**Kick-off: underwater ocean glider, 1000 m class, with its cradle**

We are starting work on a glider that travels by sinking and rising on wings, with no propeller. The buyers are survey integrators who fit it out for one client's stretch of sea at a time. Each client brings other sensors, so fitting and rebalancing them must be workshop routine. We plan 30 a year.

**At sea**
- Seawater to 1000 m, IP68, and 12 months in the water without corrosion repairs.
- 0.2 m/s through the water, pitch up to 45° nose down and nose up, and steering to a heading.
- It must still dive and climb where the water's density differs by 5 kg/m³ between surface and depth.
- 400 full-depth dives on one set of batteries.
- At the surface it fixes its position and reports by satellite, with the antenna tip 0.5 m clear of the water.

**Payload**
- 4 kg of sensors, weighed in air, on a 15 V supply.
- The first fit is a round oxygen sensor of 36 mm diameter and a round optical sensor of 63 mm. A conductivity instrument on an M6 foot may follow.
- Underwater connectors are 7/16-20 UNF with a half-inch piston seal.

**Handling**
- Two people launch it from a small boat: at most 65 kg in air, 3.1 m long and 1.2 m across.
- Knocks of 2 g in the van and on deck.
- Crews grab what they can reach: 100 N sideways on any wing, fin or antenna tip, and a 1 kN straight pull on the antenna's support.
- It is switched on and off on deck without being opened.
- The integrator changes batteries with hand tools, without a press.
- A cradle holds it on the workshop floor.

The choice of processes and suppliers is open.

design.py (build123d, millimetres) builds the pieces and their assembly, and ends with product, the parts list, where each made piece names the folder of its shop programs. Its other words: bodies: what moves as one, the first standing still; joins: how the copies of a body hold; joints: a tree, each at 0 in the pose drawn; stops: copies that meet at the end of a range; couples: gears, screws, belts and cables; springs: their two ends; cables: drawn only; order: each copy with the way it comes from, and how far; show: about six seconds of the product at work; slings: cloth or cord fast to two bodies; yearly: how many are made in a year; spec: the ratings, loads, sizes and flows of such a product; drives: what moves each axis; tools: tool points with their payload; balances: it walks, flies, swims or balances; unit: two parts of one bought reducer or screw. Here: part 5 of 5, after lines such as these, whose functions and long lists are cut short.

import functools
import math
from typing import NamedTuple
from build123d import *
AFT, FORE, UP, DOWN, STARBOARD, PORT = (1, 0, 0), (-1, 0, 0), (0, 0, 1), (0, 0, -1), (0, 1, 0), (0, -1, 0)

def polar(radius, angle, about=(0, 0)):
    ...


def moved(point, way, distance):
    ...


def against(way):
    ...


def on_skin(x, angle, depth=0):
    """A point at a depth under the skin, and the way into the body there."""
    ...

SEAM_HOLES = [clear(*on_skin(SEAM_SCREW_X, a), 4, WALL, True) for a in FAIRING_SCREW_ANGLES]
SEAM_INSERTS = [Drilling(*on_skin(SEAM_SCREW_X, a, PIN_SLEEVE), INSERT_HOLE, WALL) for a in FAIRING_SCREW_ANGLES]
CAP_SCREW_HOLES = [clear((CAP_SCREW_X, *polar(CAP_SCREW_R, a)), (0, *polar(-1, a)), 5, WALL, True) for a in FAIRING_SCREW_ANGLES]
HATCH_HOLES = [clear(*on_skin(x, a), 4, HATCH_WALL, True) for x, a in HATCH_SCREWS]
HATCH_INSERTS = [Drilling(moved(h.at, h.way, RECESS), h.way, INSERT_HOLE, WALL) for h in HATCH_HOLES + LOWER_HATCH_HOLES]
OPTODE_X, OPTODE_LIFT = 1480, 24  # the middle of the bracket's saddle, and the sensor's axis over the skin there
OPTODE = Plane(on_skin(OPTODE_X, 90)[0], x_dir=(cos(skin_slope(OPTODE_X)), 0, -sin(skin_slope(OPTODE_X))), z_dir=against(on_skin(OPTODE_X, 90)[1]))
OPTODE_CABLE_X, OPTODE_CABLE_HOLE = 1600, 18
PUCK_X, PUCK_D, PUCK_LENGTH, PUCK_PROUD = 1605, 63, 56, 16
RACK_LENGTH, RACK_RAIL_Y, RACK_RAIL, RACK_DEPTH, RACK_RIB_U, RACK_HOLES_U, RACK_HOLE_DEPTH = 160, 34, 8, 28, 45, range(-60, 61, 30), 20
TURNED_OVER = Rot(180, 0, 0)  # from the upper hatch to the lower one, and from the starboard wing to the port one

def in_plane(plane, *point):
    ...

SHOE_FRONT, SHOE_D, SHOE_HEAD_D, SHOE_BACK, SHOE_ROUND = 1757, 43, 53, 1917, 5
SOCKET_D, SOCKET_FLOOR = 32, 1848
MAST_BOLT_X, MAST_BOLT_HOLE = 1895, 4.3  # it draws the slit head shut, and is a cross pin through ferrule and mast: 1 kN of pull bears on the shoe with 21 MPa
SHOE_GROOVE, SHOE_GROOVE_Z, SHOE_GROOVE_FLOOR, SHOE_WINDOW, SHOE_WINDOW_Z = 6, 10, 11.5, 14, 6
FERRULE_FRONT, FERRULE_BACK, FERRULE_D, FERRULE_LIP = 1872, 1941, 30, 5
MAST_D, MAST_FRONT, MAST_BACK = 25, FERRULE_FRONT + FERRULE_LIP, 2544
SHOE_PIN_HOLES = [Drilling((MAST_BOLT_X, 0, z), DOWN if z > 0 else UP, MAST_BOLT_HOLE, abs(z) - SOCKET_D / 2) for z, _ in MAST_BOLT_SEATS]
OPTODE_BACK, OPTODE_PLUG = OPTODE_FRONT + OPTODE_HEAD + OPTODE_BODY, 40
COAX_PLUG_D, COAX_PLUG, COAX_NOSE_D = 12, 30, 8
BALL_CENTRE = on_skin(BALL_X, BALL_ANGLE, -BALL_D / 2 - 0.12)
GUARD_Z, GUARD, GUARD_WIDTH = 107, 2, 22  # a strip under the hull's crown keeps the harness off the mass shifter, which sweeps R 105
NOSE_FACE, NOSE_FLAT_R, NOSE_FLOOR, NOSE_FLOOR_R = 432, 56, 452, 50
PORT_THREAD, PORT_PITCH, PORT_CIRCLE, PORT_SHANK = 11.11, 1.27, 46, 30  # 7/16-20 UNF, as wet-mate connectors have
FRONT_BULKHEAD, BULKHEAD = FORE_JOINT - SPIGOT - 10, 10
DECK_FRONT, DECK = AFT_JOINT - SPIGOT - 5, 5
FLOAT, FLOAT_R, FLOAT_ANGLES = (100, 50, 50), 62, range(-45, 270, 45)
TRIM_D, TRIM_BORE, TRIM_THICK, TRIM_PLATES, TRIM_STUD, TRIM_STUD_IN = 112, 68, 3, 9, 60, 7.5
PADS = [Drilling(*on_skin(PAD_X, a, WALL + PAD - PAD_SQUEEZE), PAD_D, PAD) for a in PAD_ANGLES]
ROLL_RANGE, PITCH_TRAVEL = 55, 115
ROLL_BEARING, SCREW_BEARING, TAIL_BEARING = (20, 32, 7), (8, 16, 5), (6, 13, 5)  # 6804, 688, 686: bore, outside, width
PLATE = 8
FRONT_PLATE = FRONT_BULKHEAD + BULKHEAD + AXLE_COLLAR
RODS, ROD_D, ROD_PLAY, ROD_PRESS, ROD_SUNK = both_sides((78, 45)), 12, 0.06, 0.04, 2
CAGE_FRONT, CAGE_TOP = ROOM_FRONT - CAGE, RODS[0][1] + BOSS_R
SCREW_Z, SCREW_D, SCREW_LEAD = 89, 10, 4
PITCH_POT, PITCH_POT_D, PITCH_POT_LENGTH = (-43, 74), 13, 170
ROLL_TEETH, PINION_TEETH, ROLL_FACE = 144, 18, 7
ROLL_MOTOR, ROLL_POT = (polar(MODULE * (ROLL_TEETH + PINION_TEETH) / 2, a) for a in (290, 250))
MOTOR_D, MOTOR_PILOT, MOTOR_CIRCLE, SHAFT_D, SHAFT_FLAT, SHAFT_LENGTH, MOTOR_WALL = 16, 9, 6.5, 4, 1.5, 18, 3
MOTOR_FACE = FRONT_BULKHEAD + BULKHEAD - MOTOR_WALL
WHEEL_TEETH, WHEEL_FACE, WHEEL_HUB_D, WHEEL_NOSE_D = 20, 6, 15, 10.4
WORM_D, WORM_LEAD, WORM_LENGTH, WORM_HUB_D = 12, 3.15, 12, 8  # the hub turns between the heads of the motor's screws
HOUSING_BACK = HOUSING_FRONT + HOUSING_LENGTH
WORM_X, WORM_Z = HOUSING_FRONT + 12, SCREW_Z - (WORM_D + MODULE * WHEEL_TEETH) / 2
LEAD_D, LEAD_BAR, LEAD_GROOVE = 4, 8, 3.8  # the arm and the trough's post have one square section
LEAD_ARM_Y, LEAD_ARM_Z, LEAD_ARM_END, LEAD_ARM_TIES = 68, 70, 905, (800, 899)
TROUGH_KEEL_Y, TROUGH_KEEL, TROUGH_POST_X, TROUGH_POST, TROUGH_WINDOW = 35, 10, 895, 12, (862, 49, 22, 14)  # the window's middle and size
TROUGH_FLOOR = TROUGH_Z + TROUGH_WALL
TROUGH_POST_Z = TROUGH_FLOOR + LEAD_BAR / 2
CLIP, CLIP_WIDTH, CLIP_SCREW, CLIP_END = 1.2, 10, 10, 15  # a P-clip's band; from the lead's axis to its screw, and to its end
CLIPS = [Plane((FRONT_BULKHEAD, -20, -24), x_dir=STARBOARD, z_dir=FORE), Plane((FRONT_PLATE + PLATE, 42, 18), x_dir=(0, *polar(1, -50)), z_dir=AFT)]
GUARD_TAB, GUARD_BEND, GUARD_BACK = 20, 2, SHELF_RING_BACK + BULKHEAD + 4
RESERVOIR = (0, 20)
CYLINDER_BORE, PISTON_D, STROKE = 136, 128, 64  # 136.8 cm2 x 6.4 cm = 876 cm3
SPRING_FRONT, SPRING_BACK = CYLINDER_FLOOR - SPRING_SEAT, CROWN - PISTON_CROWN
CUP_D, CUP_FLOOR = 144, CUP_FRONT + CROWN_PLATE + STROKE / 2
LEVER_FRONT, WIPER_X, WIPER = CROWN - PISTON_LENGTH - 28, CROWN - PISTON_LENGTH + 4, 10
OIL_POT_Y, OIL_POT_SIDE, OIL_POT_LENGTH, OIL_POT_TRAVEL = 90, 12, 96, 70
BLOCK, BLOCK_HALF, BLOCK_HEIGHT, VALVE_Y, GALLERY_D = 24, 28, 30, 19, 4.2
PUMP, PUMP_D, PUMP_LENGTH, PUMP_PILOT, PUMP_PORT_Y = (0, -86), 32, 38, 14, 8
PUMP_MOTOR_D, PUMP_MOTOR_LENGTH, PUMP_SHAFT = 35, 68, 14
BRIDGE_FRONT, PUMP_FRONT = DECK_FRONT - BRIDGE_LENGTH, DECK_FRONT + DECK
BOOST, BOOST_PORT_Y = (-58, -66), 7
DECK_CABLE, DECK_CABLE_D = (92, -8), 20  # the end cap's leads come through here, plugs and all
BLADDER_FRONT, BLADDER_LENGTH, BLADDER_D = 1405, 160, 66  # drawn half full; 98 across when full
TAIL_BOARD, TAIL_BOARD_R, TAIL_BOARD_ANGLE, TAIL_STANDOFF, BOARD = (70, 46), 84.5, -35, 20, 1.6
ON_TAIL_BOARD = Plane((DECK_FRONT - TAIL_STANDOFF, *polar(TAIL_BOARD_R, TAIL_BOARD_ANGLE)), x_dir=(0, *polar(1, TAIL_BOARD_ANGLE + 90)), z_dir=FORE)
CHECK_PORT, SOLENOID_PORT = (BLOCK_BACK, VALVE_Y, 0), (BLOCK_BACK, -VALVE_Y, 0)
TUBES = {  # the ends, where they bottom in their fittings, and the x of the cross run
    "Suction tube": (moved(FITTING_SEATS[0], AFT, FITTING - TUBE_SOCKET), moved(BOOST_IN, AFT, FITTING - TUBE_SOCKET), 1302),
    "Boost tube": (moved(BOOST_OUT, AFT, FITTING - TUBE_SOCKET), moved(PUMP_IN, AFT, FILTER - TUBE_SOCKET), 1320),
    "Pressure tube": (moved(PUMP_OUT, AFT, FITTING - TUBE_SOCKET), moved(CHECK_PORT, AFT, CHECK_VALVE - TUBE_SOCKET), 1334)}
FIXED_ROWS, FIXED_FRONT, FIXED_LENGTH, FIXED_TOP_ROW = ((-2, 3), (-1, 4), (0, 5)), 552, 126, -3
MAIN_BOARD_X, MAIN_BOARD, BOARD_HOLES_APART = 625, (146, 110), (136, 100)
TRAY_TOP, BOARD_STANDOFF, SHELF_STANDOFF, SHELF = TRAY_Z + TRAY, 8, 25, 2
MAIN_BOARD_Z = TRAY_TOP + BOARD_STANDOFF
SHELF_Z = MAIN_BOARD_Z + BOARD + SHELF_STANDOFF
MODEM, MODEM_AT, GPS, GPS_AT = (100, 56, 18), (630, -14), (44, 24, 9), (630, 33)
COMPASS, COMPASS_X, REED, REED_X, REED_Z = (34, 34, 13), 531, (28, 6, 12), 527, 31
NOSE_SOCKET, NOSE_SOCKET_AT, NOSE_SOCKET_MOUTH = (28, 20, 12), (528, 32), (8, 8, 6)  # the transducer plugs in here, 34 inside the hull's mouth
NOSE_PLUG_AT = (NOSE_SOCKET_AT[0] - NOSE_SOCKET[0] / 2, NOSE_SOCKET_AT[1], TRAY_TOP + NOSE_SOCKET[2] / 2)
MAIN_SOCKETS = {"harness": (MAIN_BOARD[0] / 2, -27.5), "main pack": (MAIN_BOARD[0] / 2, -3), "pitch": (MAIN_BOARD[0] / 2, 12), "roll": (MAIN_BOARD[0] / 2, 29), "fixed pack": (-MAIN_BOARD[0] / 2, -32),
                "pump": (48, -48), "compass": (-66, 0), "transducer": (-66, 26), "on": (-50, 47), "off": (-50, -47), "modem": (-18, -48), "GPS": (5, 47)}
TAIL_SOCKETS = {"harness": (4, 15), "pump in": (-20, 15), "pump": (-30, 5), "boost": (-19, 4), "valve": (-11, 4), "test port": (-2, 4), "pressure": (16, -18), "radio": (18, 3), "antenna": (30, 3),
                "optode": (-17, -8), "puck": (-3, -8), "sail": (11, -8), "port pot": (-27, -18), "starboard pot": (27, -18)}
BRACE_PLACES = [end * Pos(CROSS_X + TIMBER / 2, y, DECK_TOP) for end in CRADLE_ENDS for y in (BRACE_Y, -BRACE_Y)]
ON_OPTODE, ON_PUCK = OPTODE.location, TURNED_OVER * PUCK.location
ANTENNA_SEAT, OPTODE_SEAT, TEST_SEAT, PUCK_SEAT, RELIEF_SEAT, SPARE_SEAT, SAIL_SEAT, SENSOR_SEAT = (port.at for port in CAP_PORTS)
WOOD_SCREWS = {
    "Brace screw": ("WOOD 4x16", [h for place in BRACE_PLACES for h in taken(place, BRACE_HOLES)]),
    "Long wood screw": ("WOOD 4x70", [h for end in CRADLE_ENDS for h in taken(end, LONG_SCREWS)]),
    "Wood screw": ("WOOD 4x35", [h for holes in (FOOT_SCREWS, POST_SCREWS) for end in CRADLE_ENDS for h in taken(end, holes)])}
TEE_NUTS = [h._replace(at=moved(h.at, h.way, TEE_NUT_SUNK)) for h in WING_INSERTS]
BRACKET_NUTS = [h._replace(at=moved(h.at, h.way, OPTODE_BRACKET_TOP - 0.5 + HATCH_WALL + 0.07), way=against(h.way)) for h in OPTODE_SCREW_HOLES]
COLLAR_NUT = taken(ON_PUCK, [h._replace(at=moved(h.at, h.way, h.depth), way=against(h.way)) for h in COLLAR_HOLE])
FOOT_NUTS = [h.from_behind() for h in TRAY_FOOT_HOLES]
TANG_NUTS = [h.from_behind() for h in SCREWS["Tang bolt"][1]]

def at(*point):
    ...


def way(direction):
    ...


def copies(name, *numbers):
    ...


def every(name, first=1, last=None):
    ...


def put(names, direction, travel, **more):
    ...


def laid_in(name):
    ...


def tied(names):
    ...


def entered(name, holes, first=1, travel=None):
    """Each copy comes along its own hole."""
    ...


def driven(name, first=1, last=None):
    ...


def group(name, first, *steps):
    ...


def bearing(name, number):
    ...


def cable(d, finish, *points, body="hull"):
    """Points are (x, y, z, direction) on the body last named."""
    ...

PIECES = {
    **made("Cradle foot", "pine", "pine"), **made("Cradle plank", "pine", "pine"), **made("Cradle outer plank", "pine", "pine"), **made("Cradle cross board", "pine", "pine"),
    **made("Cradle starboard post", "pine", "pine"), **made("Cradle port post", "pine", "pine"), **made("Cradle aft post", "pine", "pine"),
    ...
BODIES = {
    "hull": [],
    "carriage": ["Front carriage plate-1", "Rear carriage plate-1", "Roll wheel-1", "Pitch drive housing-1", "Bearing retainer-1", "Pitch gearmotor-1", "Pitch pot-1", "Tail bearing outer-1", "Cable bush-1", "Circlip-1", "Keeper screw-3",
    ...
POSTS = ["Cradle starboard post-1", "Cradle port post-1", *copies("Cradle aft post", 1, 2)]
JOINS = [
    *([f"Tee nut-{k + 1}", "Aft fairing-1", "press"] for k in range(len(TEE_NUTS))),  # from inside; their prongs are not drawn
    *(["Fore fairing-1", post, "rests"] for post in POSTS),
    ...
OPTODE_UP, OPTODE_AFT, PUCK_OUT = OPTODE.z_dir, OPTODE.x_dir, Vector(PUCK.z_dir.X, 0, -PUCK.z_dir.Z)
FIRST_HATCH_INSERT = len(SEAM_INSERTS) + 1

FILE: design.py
ENGINE_ORDER = [
    group("end cap", "Aft end cap-1", laid_in("Hull O-ring-3"), put(["Pressure sensor-1", "Relief valve-1"], AFT, 36),
          *(step for k, connector in enumerate([*copies("Wet connector", *range(1, 6)), "Coax connector-1"], 1)
            for step in (group(f"connector {k}", connector, laid_in(f"Connector O-ring-{k}")), put(f"@connector {k}", AFT, 36))),
          put("Feed-through O-ring-1", AFT, 6), put("Feed-through-1", AFT, 35), put(copies("Anode", 1, 2), AFT, 30),
          group("stab", "Transfer tube-1", laid_in("Stab O-ring-1"), laid_in("Stab O-ring-2")), put("@stab", FORE, 135)),
    group("deck", "Engine deck-1", laid_in("Deck grommet-1"), put(["Main pump-1", "Main pump shaft-1"], AFT, 30), *driven("Pump screw"), put("Pump coupling-1", FORE, 20), *driven("Coupling set screw", 2, 2),
          group("pump drive", "Pump bridge-1", put(["Pump motor-1", "Pump motor shaft-1"], FORE, 20), *driven("Pump motor screw")),
          put("@pump drive", FORE, 30), *driven("Bridge screw"), *driven("Coupling set screw", 1, 1), put("Boost pump-1", FORE, 20), *driven("Boost screw"),
          put("Reservoir cup-1", FORE, 50),
          group("piston set", "Piston-1", put("Rolling diaphragm-1", AFT, 30), put("Crown plate-1", AFT, 10), put("Crown bolt-1", AFT, 25), put("Lock nut-2", FORE, 50)),
          put("@piston set", FORE, 20), put("Piston spring-1", FORE, 45), put("Reservoir cylinder-1", FORE, 90), *driven("Flange screw"),
          put(["Oil pot-1", "Oil pot wiper-1"], STARBOARD, 35), put(["Oil pot-2", "Oil pot wiper-2"], PORT, 35), *driven("Oil pot screw"), put(copies("Pot lever", 1, 2), FORE, 55),
          group("block", "Valve block-1", *driven("Gallery plug"), put("Block O-ring-1", FORE, 5)), put("@block", AFT, 20), *driven("Block screw"),
          group("valve", "Solenoid valve-1", laid_in("Seat O-ring-1")), put("@valve", AFT, 28), put(["Check valve-1", "Oil filter-1", *copies("Tube fitting", 1, 2, 3, 4)], AFT, 28),
          put([f"{tube}-1" for tube in TUBES], AFT, 80), *driven("Bleed screw"), put(copies("Tail standoff", 1, 2, 3, 4), FORE, 12), put("Tail board-1", FORE, 90), *driven("Tail board screw"))]
SHIFTER_ORDER = group(
    "mass shifter", "Rear cage plate-1", put(copies("Guide bush", 3, 4), AFT, 16), put(copies("Pack saddle", 3, 4), FORE, 10), *driven("Saddle screw", 5),
    put("Main battery-1", FORE, 20), put(["Offset weight-1", *copies("Tie bar", 1, 2)], FORE, 200), *driven("Cage screw", 1, 2), *driven("Weight screw", 1, 2),
    group("cage front", "Front cage plate-1", put(copies("Guide bush", 1, 2), FORE, 16), put([*copies("Pack saddle", 1, 2), *copies("Pack pad", 1, 2, 3)], AFT, 10), *driven("Saddle screw", 1, 4)),
    put("@cage front", FORE, 20), *driven("Cage screw", 3), *driven("Weight screw", 3), put("Lead trough-1", UP, 50), *driven("Trough screw"),
    group("screw set", ["Ball screw-1", "Ball nut-1"], put(bearing("Tail bearing", 1), AFT, 10)), put("@screw set", FORE, 90), *driven("Nut screw"),
    group("pitch drive", "Pitch drive housing-1", put(bearing("Drive bearing", 1), AFT, 14), put(bearing("Drive bearing", 2), AFT, 9), put("Bearing retainer-1", AFT, 8), *driven("Retainer screw"),
          put(["Pitch gearmotor-1", "Pitch gearmotor shaft-1"], STARBOARD, 26), *driven("Pitch motor screw")),
    put("@pitch drive", FORE, 36), put("Worm wheel-1", FORE, 28), put("Lock nut-1", FORE, 12), *driven("Wheel set screw"),
    group("worm set", "Worm-1", put(bearing("Drive bearing", 3), PORT, 10), *driven("Worm end screw")),
    put("@worm set", PORT, 40, lead=WORM_LEAD, at=at(WORM_X, 0, WORM_Z)), *driven("Keeper screw", 3, 3), *driven("Worm set screw"), put(["Pitch pot-1", "Pitch pot rod-1"], FORE, 12),
    group("carriage front", "Front carriage plate-1", put("Axle-1", FORE, 12), laid_in("Cable bush-1"), put("Roll wheel-1", FORE, 22), *driven("Wheel screw"),
          put("Stop pin-3", FORE, 12), put("Lead arm-1", AFT, 10), *driven("Arm screw"), put("Lead clip-2", AFT, 10), *driven("Clip screw", 2),
          *(step for k in (1, 2) for step in (group(f"rod {k}", f"Guide rod-{k}", put(f"Stop sleeve-{k}", FORE, 25)), put(f"@rod {k}", AFT, 12)))),
    put("@carriage front", FORE, 345), *driven("Housing screw"), *driven("Pitch pot screw"), tied(copies("Cable tie", 1, 2, 3)),
    group("carriage rear", "Rear carriage plate-1", put("Axle-2", AFT, 12)),
    put("@carriage rear", AFT, 14), *driven("Rod screw"))
GLIDER_ORDER = group(
    "glider", "Fore battery hull-1", laid_in("Hull O-ring-1"),
    group("roll drive", "Front bulkhead-1", put(copies("Stop pin", 1, 2), AFT, 12), put(bearing("Roll bearing", 1), AFT, 10), *driven("Keeper screw", 1, 2), put(["Roll gearmotor-1", "Roll gearmotor shaft-1"], FORE, 30), put(["Roll pot-1", "Roll pot shaft-1"], FORE, 30),
          *driven("Roll motor screw"), put(copies("Roll pinion", 1, 2), AFT, 18), *driven("Pinion set screw"), put("Harness guard-1", FORE, 10), *driven("Guard screw")),
    put("@roll drive", FORE, 390), *driven("Bulkhead screw", 1, 6),
    SHIFTER_ORDER, put("@mass shifter", AFT, 290), laid_in("Circlip-1"), put("Lead clip-1", FORE, 10), *driven("Clip screw", 1, 1),
    group("aft hull", "Aft battery hull-1", laid_in("Hull O-ring-2")), put("@aft hull", AFT, 150), *driven("Hull screw", 13, 18),
    group("rear seat", "Rear bulkhead-1", put("Wave washer-1", FORE, 12), put(bearing("Roll bearing", 2), FORE, 12), *driven("Keeper screw", 4)),
    put("@rear seat", AFT, 150), *driven("Bulkhead screw", 7),
    group("engine", "@end cap", put("@deck", FORE, 115), *driven("Deck screw"), put(["Bladder-1", "Bladder stem-1"], AFT, 15)), put("@engine", AFT, 140), *driven("Hull screw", 19),
    group("tray", "Electronics tray-1", laid_in("Window grommet-1"), put("Fixed battery-1", DOWN, 20), *driven("Battery screw"), put("Reed switch-1", STARBOARD, 10), put("Reed switch-2", PORT, 10), *driven("Reed screw"),
          put("Tray foot-1", FORE, 20), *driven("Foot screw"), *entered("Nut", FOOT_NUTS, 4)),
    put("@tray", FORE, 70), *driven("Tray screw"), put("Compass-1", UP, 25), *driven("Compass screw"), put("Transducer socket-1", UP, 25), *driven("Socket screw"),
    put(copies("Board standoff", 1, 2, 3, 4), UP, 25), put("Main board-1", UP, 20), put(copies("Shelf standoff", 1, 2, 3, 4), UP, 15),
    group("radios", "Radio shelf-1", put(["Satellite modem-1", "GPS receiver-1"], UP, 10), *driven("Radio screw")), put("@radios", UP, 15), *driven("Shelf screw"),
    put("Electronics hull-1", FORE, 270), *driven("Hull screw", 7, 12),
    group("nose", "Nose cap-1", laid_in("Nose O-ring-1"), put("Transducer-1", FORE, 30), put(copies("Trim stud", 1, 2, 3), FORE, 12), put("Nose spider-1", FORE, TRIM_STUD),
          *(put(plate, FORE, TRIM_STUD) for plate in every("Trim plate", 1, TRIM_PLATES)), put(copies("Trim nut", 1, 2, 3), FORE, 28), put("Nose anode-1", FORE, 25)),
    put("@nose", FORE, 30), *driven("Hull screw", 1, 6), *entered("Centring pad", PADS),
    group("floats", "Float carrier-1", put(every("Float", 1, len(FLOAT_ANGLES)), AFT, 10), put(copies("Foam post", 1, 2, 3, 4), AFT, 110), *driven("Post screw")),
    put("@floats", AFT, 200), *driven("Carrier screw"),
    group("fore skin", "Fore fairing-1", *entered("Insert", SEAM_INSERTS)), put("@fore skin", FORE, 850),
    group("aft skin", "Aft fairing-1", *entered("Insert", HATCH_INSERTS, FIRST_HATCH_INSERT), *entered("Tee nut", [h.from_behind() for h in TEE_NUTS]), put("Neck liner-1", FORE, 700)),
    put("@aft skin", AFT, 400), *entered("Seam sleeve", SEAM_HOLES), *entered("Cap sleeve", CAP_SCREW_HOLES), *driven("Seam screw"), *driven("Fairing screw"),
    group("mast", "Mast-1", put("Mast ferrule-1", FORE, 70), put("Antenna-1", AFT, 35), put("Mast sleeve-1", AFT, 245), put("Antenna shoe-1", FORE, 50), *driven("Shoe screw"),
          *entered("Nut", SHOE_PIN_HOLES[1:], 6)),
    put("@mast", AFT, 135), put("Rudder-1", UP, 240), put(copies("Sleeve nut", 1, 2), STARBOARD, 26), *driven("Rudder bolt"),
    put(["Coax plug-1", *copies("Wet plug", *range(1, 6))], AFT, 18),
    group("upper hatch", "Top hatch-1", laid_in("Hatch grommet-1"), put("Payload rack-1", -OPTODE_UP, 80),
          group("saddle", "Optode bracket-1", {"put": ["Hose clamp-1"], "path": [way(-14 * OPTODE_UP), way(-70 * OPTODE_AFT)]}),
          put("@saddle", OPTODE_UP, 20), *driven("Bracket screw"), *entered("Nut", BRACKET_NUTS), put(["Optode body-1", "Optode head-1"], -OPTODE_AFT, 90), put("Optode plug-1", OPTODE_AFT, 18)),
    put("@upper hatch", UP, 40), *driven("Hatch screw", 1, len(HATCH_HOLES)),
    group("lower hatch", "Bottom hatch-1", put("Payload rack-2", UP, 90),
          group("puck", "Puck collar-1", put("Optical puck-1", PUCK_OUT, 75), *driven("Collar screw"), *entered("Nut", COLLAR_NUT, 3)),
          put("@puck", -PUCK_OUT, 30), put("Wet plug-6", -PUCK_OUT, 18), put("Puck cap-1", PUCK_OUT, 18)),
    put("@lower hatch", DOWN, 110), *driven("Hatch screw", len(HATCH_HOLES) + 1),
    group("starboard wing", "Wing root-1", put("Wing-1", STARBOARD, 45), *entered("Nut", TANG_NUTS[:2], 7), *driven("Tang bolt", 1, 2)), put("@starboard wing", STARBOARD, 30),
    group("port wing", "Wing root-2", put("Wing-2", PORT, 45), *entered("Nut", TANG_NUTS[2:], 9), *driven("Tang bolt", 3)), put("@port wing", PORT, 30), *driven("Wing screw"),
    put("Recovery ball-1", against(BALL_CENTRE[1]), 20), tied(["Recovery line-1"]))
FROM_ABOVE, FROM_BELOW = {"from": [0, 0, 1], "travel": 30}, {"from": [0, 0, -1], "travel": 75}

CRADLE_ORDER = group(
    "cradle", copies("Cradle plank", 1), {"put": copies("Cradle foot", 1, 2), **FROM_BELOW}, {"put": ["Cradle plank-2", *copies("Cradle outer plank", 1, 2)], **FROM_ABOVE}, {"put": every("Wood screw", 1, 8), **FROM_BELOW},
    {"put": copies("Cradle cross board", 1, 2), **FROM_ABOVE}, {"put": every("Long wood screw"), **FROM_BELOW},
    {"put": POSTS, "from": [0, 0, 1], "travel": 110},
    {"put": every("Wood screw", 9, 12), "from": [1, 0, 0], "travel": 40}, {"put": every("Wood screw", 13), "from": [-1, 0, 0], "travel": 40},
    {"put": every("Corner brace", 1, len(BRACE_PLACES)), **FROM_ABOVE},
    *({"put": [f"Brace screw-{k + 1}"], "from": [round(-w) for w in h.way], "travel": 20} for k, h in enumerate(WOOD_SCREWS["Brace screw"][1])))


def main_socket(name, beside=0):
    u, v = MAIN_SOCKETS[name]
    on_edge = abs(u) == MAIN_BOARD[0] / 2
    return MAIN_BOARD_X + u - math.copysign(2, u) * on_edge, v + beside, MAIN_BOARD_Z + BOARD + (3.6 if on_edge else 6), (u, 0, 0) if on_edge else UP


def on_tail_board(u, v, height, *direction):
    """A point of a cable over the tail board, and its direction in the board's own axes."""
    return *in_plane(ON_TAIL_BOARD, u, v, BOARD + height), Vector(in_plane(ON_TAIL_BOARD, *direction)) - ON_TAIL_BOARD.origin


def tail_socket(name, outward=True):
    return on_tail_board(*TAIL_SOCKETS[name], 10 if name in ("harness", "pump in", "pump", "radio", "antenna") else 6, 0, 0, 1 if outward else -1)


def cap_lead(name, start, k, *over):
    """From the end cap through the deck's grommet, and in a loop to its socket: long enough to be threaded while the deck is still outside the cap."""
    place, turn = polar(5.3, CAP_LEAD_FIRST + 360 * k / 7, DECK_CABLE), DECK_FRONT - 62 - 3.5 * k
    socket_y, socket_z = tail_socket(name)[1:3]
    crown = (turn - 14, (place[0] + socket_y) / 2, (place[1] + socket_z) / 2, (0, socket_y - place[0], socket_z - place[1]))
    return cable(2.2, CABLE_BLACK if name == "antenna" else CABLE_GREY, start, *over, *along(place, PUMP_FRONT + 14, turn + 8, direction=FORE), crown, (turn + 8, socket_y, socket_z, AFT), tail_socket(name, False))


def round_the_axis(x, radius, angle, aft=0):
    return x, *polar(radius, angle), (aft, *polar(1, angle - 90))


def dry_end(seat):
    return *moved(seat, FORE, PORT_SHANK), FORE


def wet_end(seat, plug=OPTODE_PLUG):
    return along(seat[1:], seat[0] + 22, seat[0] + 8 + plug)


def along(place, *stations, direction=AFT):
    return [(x, *place, direction) for x in stations]


def in_clip(clip):
    return [(*in_plane(clip, 0, v, LEAD_D / 2 + CLIP), clip.y_dir) for v in (-CLIP_WIDTH / 2, CLIP_WIDTH / 2)]


HARNESS_WAY, PUMP_WAY, COAX_WAY = ((y, GUARD_Z + GUARD + 1.15) for y in (-1, -8.5, 6))
AXLE_IN, AXLE_OUT, CAP_LEAD_FIRST = FRONT_BULKHEAD - 8, FRONT_PLATE + PLATE - 0.5, 0
SHOE_CABLE, BESIDE_MAST_BOLT = (SHOE_GROOVE_FLOOR + 2.5, SHOE_GROOVE_Z), (5.3, 0)
IN_ARM, IN_POST = (LEAD_ARM_Y, LEAD_ARM_Z - LEAD_BAR / 2 + LEAD_GROOVE - LEAD_D / 2 - 0.1), (TROUGH_KEEL_Y, TROUGH_POST_Z + LEAD_BAR / 2 - LEAD_GROOVE + LEAD_D / 2 + 0.1)
ON_TROUGH_FLOOR = TROUGH_FLOOR + LEAD_D / 2 + 0.3
RADIO_Z, CABLE_BLACK, CABLE_GREY, CABLE_RED = SHELF_Z + SHELF + 5, "black rubber", "grey plastic", "red plastic"

# Rails: 15 V, 5 A at most, from both packs through their diodes, fuse F1 and switch Q1; 3.3 V, 0.5 A, from converter U2.
# A magnet at the starboard reed turns Q1 on, and Q2 holds it so; at the port reed it releases Q2, and so cuts every drive.
# Main pump 2.7 A: switch Q3 (8 milliohms, 0.1 W) with diode D5, its own pair of 0.5 mm2, tail board; U1 reads its shunt through amplifier U16, 0.4 V for each ampere, and cuts it off at 3.6 A.
# Boost pump 0.5 A: U4, harness, tail board. Latching valve 0.5 A either way: U5, the same way.
# Pitch motor, limited to 0.4 A: U6, lead through the front axle. Roll motor, limited to 0.15 A, its gearbox's torque: U7, its own lead. There are no brakes: the worm and the gearbox hold.
# The pitch lead ends in a JST PH plug and the roll lead in a JST XH, so that neither fits the other's socket.
# Pitch and roll pots and pack thermistors: 12-bit inputs of U1. Pressure bridge and both oil pots: the tail board's 24-bit converter, on their own return, and SPI by the harness.
# Conductivity sail: two timer inputs. Transducer: U11 pings, and U13 and U14 listen, on 2.8 V from U15; its lead lies in a turn in the nose cap, which comes 250 mm off with the plug in.
# Modem, optode, optical puck and test port: RS-232 by U8 and U9. Antenna: 50 ohm coax from the switch in the GPS receiver, by the tail board and the coaxial connector.
# U1 switches the 15 V of modem, optode, puck, sail and that converter's regulator, and the 3.3 V of GPS and compass one by one, so each draws only while it is used.
# The harness is 20 wires of 0.14 mm2, laced flat to 10 x 2; with the pump's pair and the coax it is taped to the guard before that goes in. The tape is not drawn
# Behind the guard the three go a third of a turn round the engine, which lets it come 100 mm out of the hull with its plugs on.
CABLES = [
    cable(4, CABLE_RED, main_socket("fixed pack"), (516, -32, 33, FORE), (498, -32, 15, DOWN), *along((-32, -3), 516, FIXED_FRONT)),
    cable(LEAD_D, CABLE_RED, main_socket("main pack"), (711, -5, 17, DOWN), *in_clip(CLIPS[0]), (718, -16, -46, (-1, 0.3, 0)), (699, -8, -24, (0, 0.2, 1)), *along((-2, -2), 720, AXLE_IN),
          "carriage", *along((-2, -2), AXLE_OUT), (778.5, 11, -1, (0, 1, 0.15)), *in_clip(CLIPS[1]), (769.5, 65, 54, (0.05, 0.35, 1)), *along(IN_ARM, 784, LEAD_ARM_END),
          "pack", *along((LEAD_ARM_Y, ON_TROUGH_FLOOR), 970), (986.5, (LEAD_ARM_Y + TROUGH_KEEL_Y) / 2, ON_TROUGH_FLOOR, PORT), *along((TROUGH_KEEL_Y, ON_TROUGH_FLOOR), 970, direction=FORE),
          *along(IN_POST, TROUGH_POST_X + TROUGH_POST / 2, TROUGH_POST_X - TROUGH_POST / 2, direction=FORE), (859, 49, 61.4, (-1, 0.4, -0.7))),
    cable(2.5, CABLE_GREY, main_socket("pitch", 2.5), (710, 13, 20, DOWN), *along((3, 2), AXLE_IN), "carriage", *along((3, 2), AXLE_OUT), (774.5, 9.5, 9, (0, 0.9, 1)), (770, 28, 31, (0, 0.8, 1)),
          (770.5, 42, 52, (0.1, 0.4, 1)), (775, 45, WORM_Z - 7.3, (0.4, 0, 1))),
    cable(2.5, CABLE_GREY, main_socket("pitch", -2.5), (711, 6, 20, DOWN), *along((-1, 3.8), AXLE_IN), "carriage", *along((-1, 3.8), AXLE_OUT + 0.5), (775, -7.5, 11.7, (0, -1, 1.2)), (770, -24, 33, (0, -1, 1.4)),
          (771, PITCH_POT[0], PITCH_POT[1] - PITCH_POT_D / 2, UP)),
    cable(2.5, CABLE_GREY, main_socket("roll", 2.5), (709, 32, 22, DOWN), (709, ROLL_MOTOR[0], ROLL_MOTOR[1] + MOTOR_D / 2, DOWN)),
    cable(2.5, CABLE_GREY, main_socket("roll", -2.5), (709, 26, 22, DOWN), (708, 15, -42, (0, -0.5, -1)), (708, -14, -70, (0, -1, -0.5)), (MOTOR_FACE - 24, *ROLL_POT, AFT)),
    cable(2.5, CABLE_GREY, main_socket("compass"), (549, 0, 45, FORE), (539, 0, 35, DOWN), (539, 0, TRAY_TOP + COMPASS[2], DOWN)),
    cable(2.5, CABLE_BLACK, main_socket("transducer"), (549, 29, 45, (-1, 0.3, 0)), *((539, NOSE_SOCKET_AT[1], TRAY_TOP + NOSE_SOCKET[2] + s, DOWN) for s in (3, 0))),
    cable(3, CABLE_BLACK, *along(NOSE_PLUG_AT[1:], NOSE_PLUG_AT[0] + NOSE_SOCKET_MOUTH[0], 502, direction=FORE),
          *(round_the_axis(486 - 2 * k, 52, 10 - 55 * k, -0.04) for k in range(6)), (473, 16, 14, (-0.1, -0.4, -1)), (NOSE_FLOOR + 4, 0, 0, FORE)),
    *(cable(2, CABLE_GREY, main_socket(name), (570, side * 57, 45, (-0.5, side, 0)), (556, side * 76, 38, (-0.6, side * 0.2, -0.8)), (REED_X + REED[0] / 2, side * 75, REED_Z, FORE)) for name, side in (("on", 1), ("off", -1))),
    cable(2.5, CABLE_GREY, main_socket("modem"), (607, -57, 45, PORT), (607, -67, 55, UP), (607, -57, 65, STARBOARD), (607, MODEM_AT[1] - MODEM[1] / 2, 65, STARBOARD)),
    cable(2.5, CABLE_GREY, main_socket("GPS"), (630, 56, 43.5, STARBOARD), (630, 65, 52, UP), (630, 56, RADIO_Z, PORT), (630, GPS_AT[1] + GPS[1] / 2, RADIO_Z, PORT)),
    cable(2.5, CABLE_BLACK, (MODEM_AT[0] - MODEM[0] / 2, 4, RADIO_Z, FORE), (565, 18.5, RADIO_Z, STARBOARD), *along((GPS_AT[1], RADIO_Z), 580, GPS_AT[0] - GPS[0] / 2)),
    cable(2.2, CABLE_BLACK, (GPS_AT[0] + GPS[0] / 2, GPS_AT[1], RADIO_Z, AFT), (690, 14, 78, (1, -0.6, 0.7)), (728, COAX_WAY[0], 104, (1, 0, 0.9)), *along(COAX_WAY, FRONT_BULKHEAD + 3, GUARD_BACK + 1),
          *(round_the_axis(1146, 107, a) for a in (72, 45, 18, -6)), (1165, 92, -29, (1, -0.5, -0.1)), tail_socket("radio", False)),
    cable(2, CABLE_GREY, main_socket("harness"), (712, -25, 48, (0, 0.2, 1)), (714, -8, 82, (0.3, 0.4, 1)), (728, HARNESS_WAY[0], 104, (1, 0, 0.9)), *along(HARNESS_WAY, FRONT_BULKHEAD + 3, GUARD_BACK + 4),
          *(round_the_axis(1153, 108, a) for a in (72, 45, 18, -8, -24)), (1176, 85, -54, (1, -0.1, -0.2)), tail_socket("harness", False)),
    cable(2, CABLE_RED, main_socket("pump"), (688, -42, 48, (1, 0.4, 0)), (706, -33, 53, (1, 0.4, 1.4)), (712, -24, 80, (0.5, 0.6, 1)), (728, PUMP_WAY[0], 104, (1, 0, 0.9)), *along(PUMP_WAY, FRONT_BULKHEAD + 3, GUARD_BACK + 8),
          *(round_the_axis(1163, 108, a) for a in (72, 45, 18, -4, -26)), (1180, 72, -74, (1, -0.3, -0.3)), tail_socket("pump in", False)),
    cable(4, CABLE_RED, tail_socket("pump"), (1172, 44, -80, (-1, -0.7, -0.3)), (1150, PUMP_MOTOR_D / 2, PUMP[1], PORT)),
    cable(2.5, CABLE_GREY, tail_socket("boost"), (1180, 42, -64, (-0.4, -1, 0.2)), (1172, 0, -60, PORT), (1165, BOOST[0] + 12, BOOST[1], PORT)),
    cable(2, CABLE_GREY, tail_socket("port pot"), (1186, 22, -58, (0, -1, 0)), (1187, -25, -51, (0, -1, 0.3)), (1189, -66, -28, (0, -1, 1)), (1190, -OIL_POT_Y, RESERVOIR[1] - 7, UP)),
    cable(2, CABLE_GREY, tail_socket("starboard pot"), (1189, 75, -3, (0, 0.6, 1)), (1192, OIL_POT_Y - 2, RESERVOIR[1] - 7, UP)),
    cap_lead("antenna", dry_end(ANTENNA_SEAT), 0),
    cap_lead("optode", dry_end(OPTODE_SEAT), 1),
    cap_lead("test port", dry_end(TEST_SEAT), 2, (1312, 30, 46, (-0.6, 1, -0.3))),
    cap_lead("puck", dry_end(PUCK_SEAT), 3, (1322, -12, 30, (-0.4, 1, 0.1)), (1305, 40, 24, (-0.5, 1, -0.5))),
    cap_lead("valve", (SOLENOID_PORT[0] + 20, -VALVE_Y, -9.5, DOWN), 4, (1308, -4, -26, (-0.2, 1, 0)), (1290, 55, -22, (-0.7, 1, 0.2))),
    cap_lead("sail", dry_end(SAIL_SEAT), 5, (1325, 40, -38, (-0.8, 1, 0.3))),
    cap_lead("pressure", dry_end(SENSOR_SEAT), 6),
    cable(5, CABLE_BLACK, *wet_end(OPTODE_SEAT), (1500, 20, 52, AFT), (1575, 8, 56, (1, -0.15, 0.1)), (*on_skin(OPTODE_CABLE_X + 1, 90, 2)[0], (-0.35, 0, 1)),
          (1572, 0, 128, (-1, 0, 0.45)), *((*in_plane(OPTODE, OPTODE_BACK + s, 0, OPTODE_LIFT), -OPTODE_AFT) for s in (OPTODE_PLUG, 14))),
    cable(5, CABLE_BLACK, *wet_end(PUCK_SEAT), (1490, -52, 18, AFT), (1552, -44, 14, (1, 0.35, 0)), (1572, -17, 9, (0.35, 1, -0.4)),
          *((*(ON_PUCK * Pos(0, 0, PUCK_PROUD - PUCK_LENGTH - s)).position, PUCK_OUT) for s in (OPTODE_PLUG, 14))),
    cable(4.5, CABLE_BLACK, *wet_end(ANTENNA_SEAT, COAX_PLUG), (1500, 52, 20, AFT), (1640, 28, 18, (1, -0.2, -0.07)), *along(SHOE_CABLE, SHOE_FRONT - 15, SOCKET_FLOOR - 3),
          *along(BESIDE_MAST_BOLT, MAST_FRONT + 4, MAST_BOLT_X + 5), *along((0, 0), FERRULE_BACK, MAST_BACK - 30))]

ROLL_RATIO = ROLL_TEETH / PINION_TEETH
product = {
    "name": "Ocean glider, 1000 m class, on its cradle",
    "yearly": 30,
    "pieces": PIECES,
    "bodies": BODIES,
    "joins": JOINS,
    "joints": [
        {"name": "roll", "type": "hinge", "on": "hull", "moves": "carriage", "at": at(FRONT_BULKHEAD + BULKHEAD, 0, 0), "axis": [1, 0, 0], "range": [-ROLL_RANGE, ROLL_RANGE]},
        {"name": "pitch", "type": "slide", "on": "carriage", "moves": "pack", "at": at(CAGE_FRONT, *RODS[0]), "axis": [1, 0, 0], "range": [-PITCH_TRAVEL / 2, PITCH_TRAVEL / 2]},
        {"name": "buoyancy", "type": "slide", "on": "hull", "moves": "piston", "at": at(WIPER_X, *RESERVOIR), "axis": [1, 0, 0], "range": [-STROKE / 2, STROKE / 2]},
        {"name": "pitch screw", "type": "hinge", "on": "carriage", "moves": "screw", "at": at(HOUSING_BACK - SCREW_BEARING[2], 0, SCREW_Z), "axis": [1, 0, 0]},
        {"name": "pitch worm", "type": "hinge", "on": "carriage", "moves": "worm", "at": at(WORM_X, 0, WORM_Z), "axis": way(STARBOARD)},
        {"name": "roll pinion", "type": "hinge", "on": "hull", "moves": "roll pinion", "at": at(MOTOR_FACE, *ROLL_MOTOR), "axis": [1, 0, 0]},
        {"name": "roll pot", "type": "hinge", "on": "hull", "moves": "pot pinion", "at": at(MOTOR_FACE, *ROLL_POT), "axis": [1, 0, 0]},
        {"name": "pump", "type": "hinge", "on": "hull", "moves": "pump shaft", "at": at(BRIDGE_FRONT, *PUMP), "axis": [1, 0, 0]}],
    "stops": [*({"joint": "roll", "at": side * ROLL_RANGE, "between": ["Stop pin-3", pin]} for side, pin in ((1, "Stop pin-1"), (-1, "Stop pin-2"))),
              {"joint": "pitch", "at": -PITCH_TRAVEL / 2, "between": ["Guide bush-1", "Stop sleeve-1"]}, {"joint": "pitch", "at": PITCH_TRAVEL / 2, "between": ["Guide bush-3", "Rear carriage plate-1"]},
              {"joint": "buoyancy", "at": -STROKE / 2, "between": ["Piston-1", "Reservoir cylinder-1"]}, {"joint": "buoyancy", "at": STROKE / 2, "between": ["Crown plate-1", "Reservoir cup-1"]}],
    "couples": [{"follows": "roll pinion", "drive": "roll", "ratio": -ROLL_RATIO, "between": ["Roll pinion-1", "Roll wheel-1"]},
                {"follows": "roll pot", "drive": "roll", "ratio": -ROLL_RATIO, "between": ["Roll pinion-2", "Roll wheel-1"]},
                {"follows": "pitch screw", "drive": "pitch", "ratio": -360 / SCREW_LEAD, "between": ["Ball screw-1", "Ball nut-1"], "unit": True},
                {"follows": "pitch worm", "drive": "pitch screw", "ratio": -WHEEL_TEETH, "between": ["Worm-1", "Worm wheel-1"]}],
    "slings": [["Rolling diaphragm-1", "hull", "piston"]],
    "springs": [{"copy": "Piston spring-1", "from": ["hull", at(SPRING_FRONT, *RESERVOIR)], "to": ["piston", at(SPRING_BACK, *RESERVOIR)]}],
    "drives": [
        {"joint": "roll", "by": ["Roll gearmotor-1", "Roll gearmotor shaft-1"], "rated": 4.5, "peak": 6.5, "speed": 9.8},  # 0.6 N m x 8 x 0.95; afloat, the gearbox has 0.5 N m to hold
        {"joint": "pitch", "by": ["Pitch gearmotor-1", "Pitch gearmotor shaft-1"], "rated": 280, "peak": 420, "speed": 5},  # 0.025 N m x 20 x 0.4 on a 4 mm lead; the pack weighs 117 N
        # Oil, not a gear, ties this piston to the pump: it goes aft 0.0013 mm a turn, and forward only while the valve is open
        {"joint": "buoyancy", "by": ["Reservoir cup-1", "Rolling diaphragm-1"], "rated": 550, "peak": 550, "speed": 0.09},  # 0.4 bar of hull vacuum on 137 cm2; 1.2 cm3/s
        {"joint": "pump", "by": ["Pump motor-1", "Pump motor shaft-1"], "rated": 0.08, "peak": 0.11, "speed": 24000}],  # 10.1 MPa asks 0.05 N m; the peak is the cut-off's 3.6 A
    "tools": [{"on": "Payload rack-2", "at": at(*(TURNED_OVER * ON_OPTODE * Pos(0, 0, -RACK_HOLE_DEPTH)).position), "payload_kg": 4}],
    "balances": True,  # it swims
    "cables": CABLES,
    "order": [CRADLE_ORDER, {"put": ["@cradle"]}, *ENGINE_ORDER, GLIDER_ORDER, {"put": ["@glider"], "from": [0, 0, 1], "travel": 200}],
    "show": [{"move": {"buoyancy": -STROKE / 2, "pitch": -50}, "seconds": 1.5},  # dive: oil in, battery forward
             {"move": {"roll": 40}, "seconds": 1}, {"move": {"roll": 0}, "seconds": 0.5},  # bank, and level out
             {"move": {"buoyancy": STROKE / 2, "pitch": 50, "pump": 3600}, "seconds": 2},
             {"move": {"roll": -40}, "seconds": 1}, {"move": {"roll": 0, "pitch": 0, "buoyancy": 0}, "seconds": 1}],
    "spec": {"grams": 52000 + 4000,
             "volts": 15, "ip": 68,
             "loads": [{"in": name, "bar": 101} for name in ("Pressure tube-1", "Valve block-1", "Transfer tube-1", "Feed-through-1")],
             "flows": [{"of": "oil", "bar": 0.4, "in": at(BLADDER_FRONT + BLADDER_D / 2, 0, 0), "out": at(CUP_FLOOR - 0.5, -VALVE_Y, 0), "bore": 1.5}]}}  # back to the reservoir, at the surface
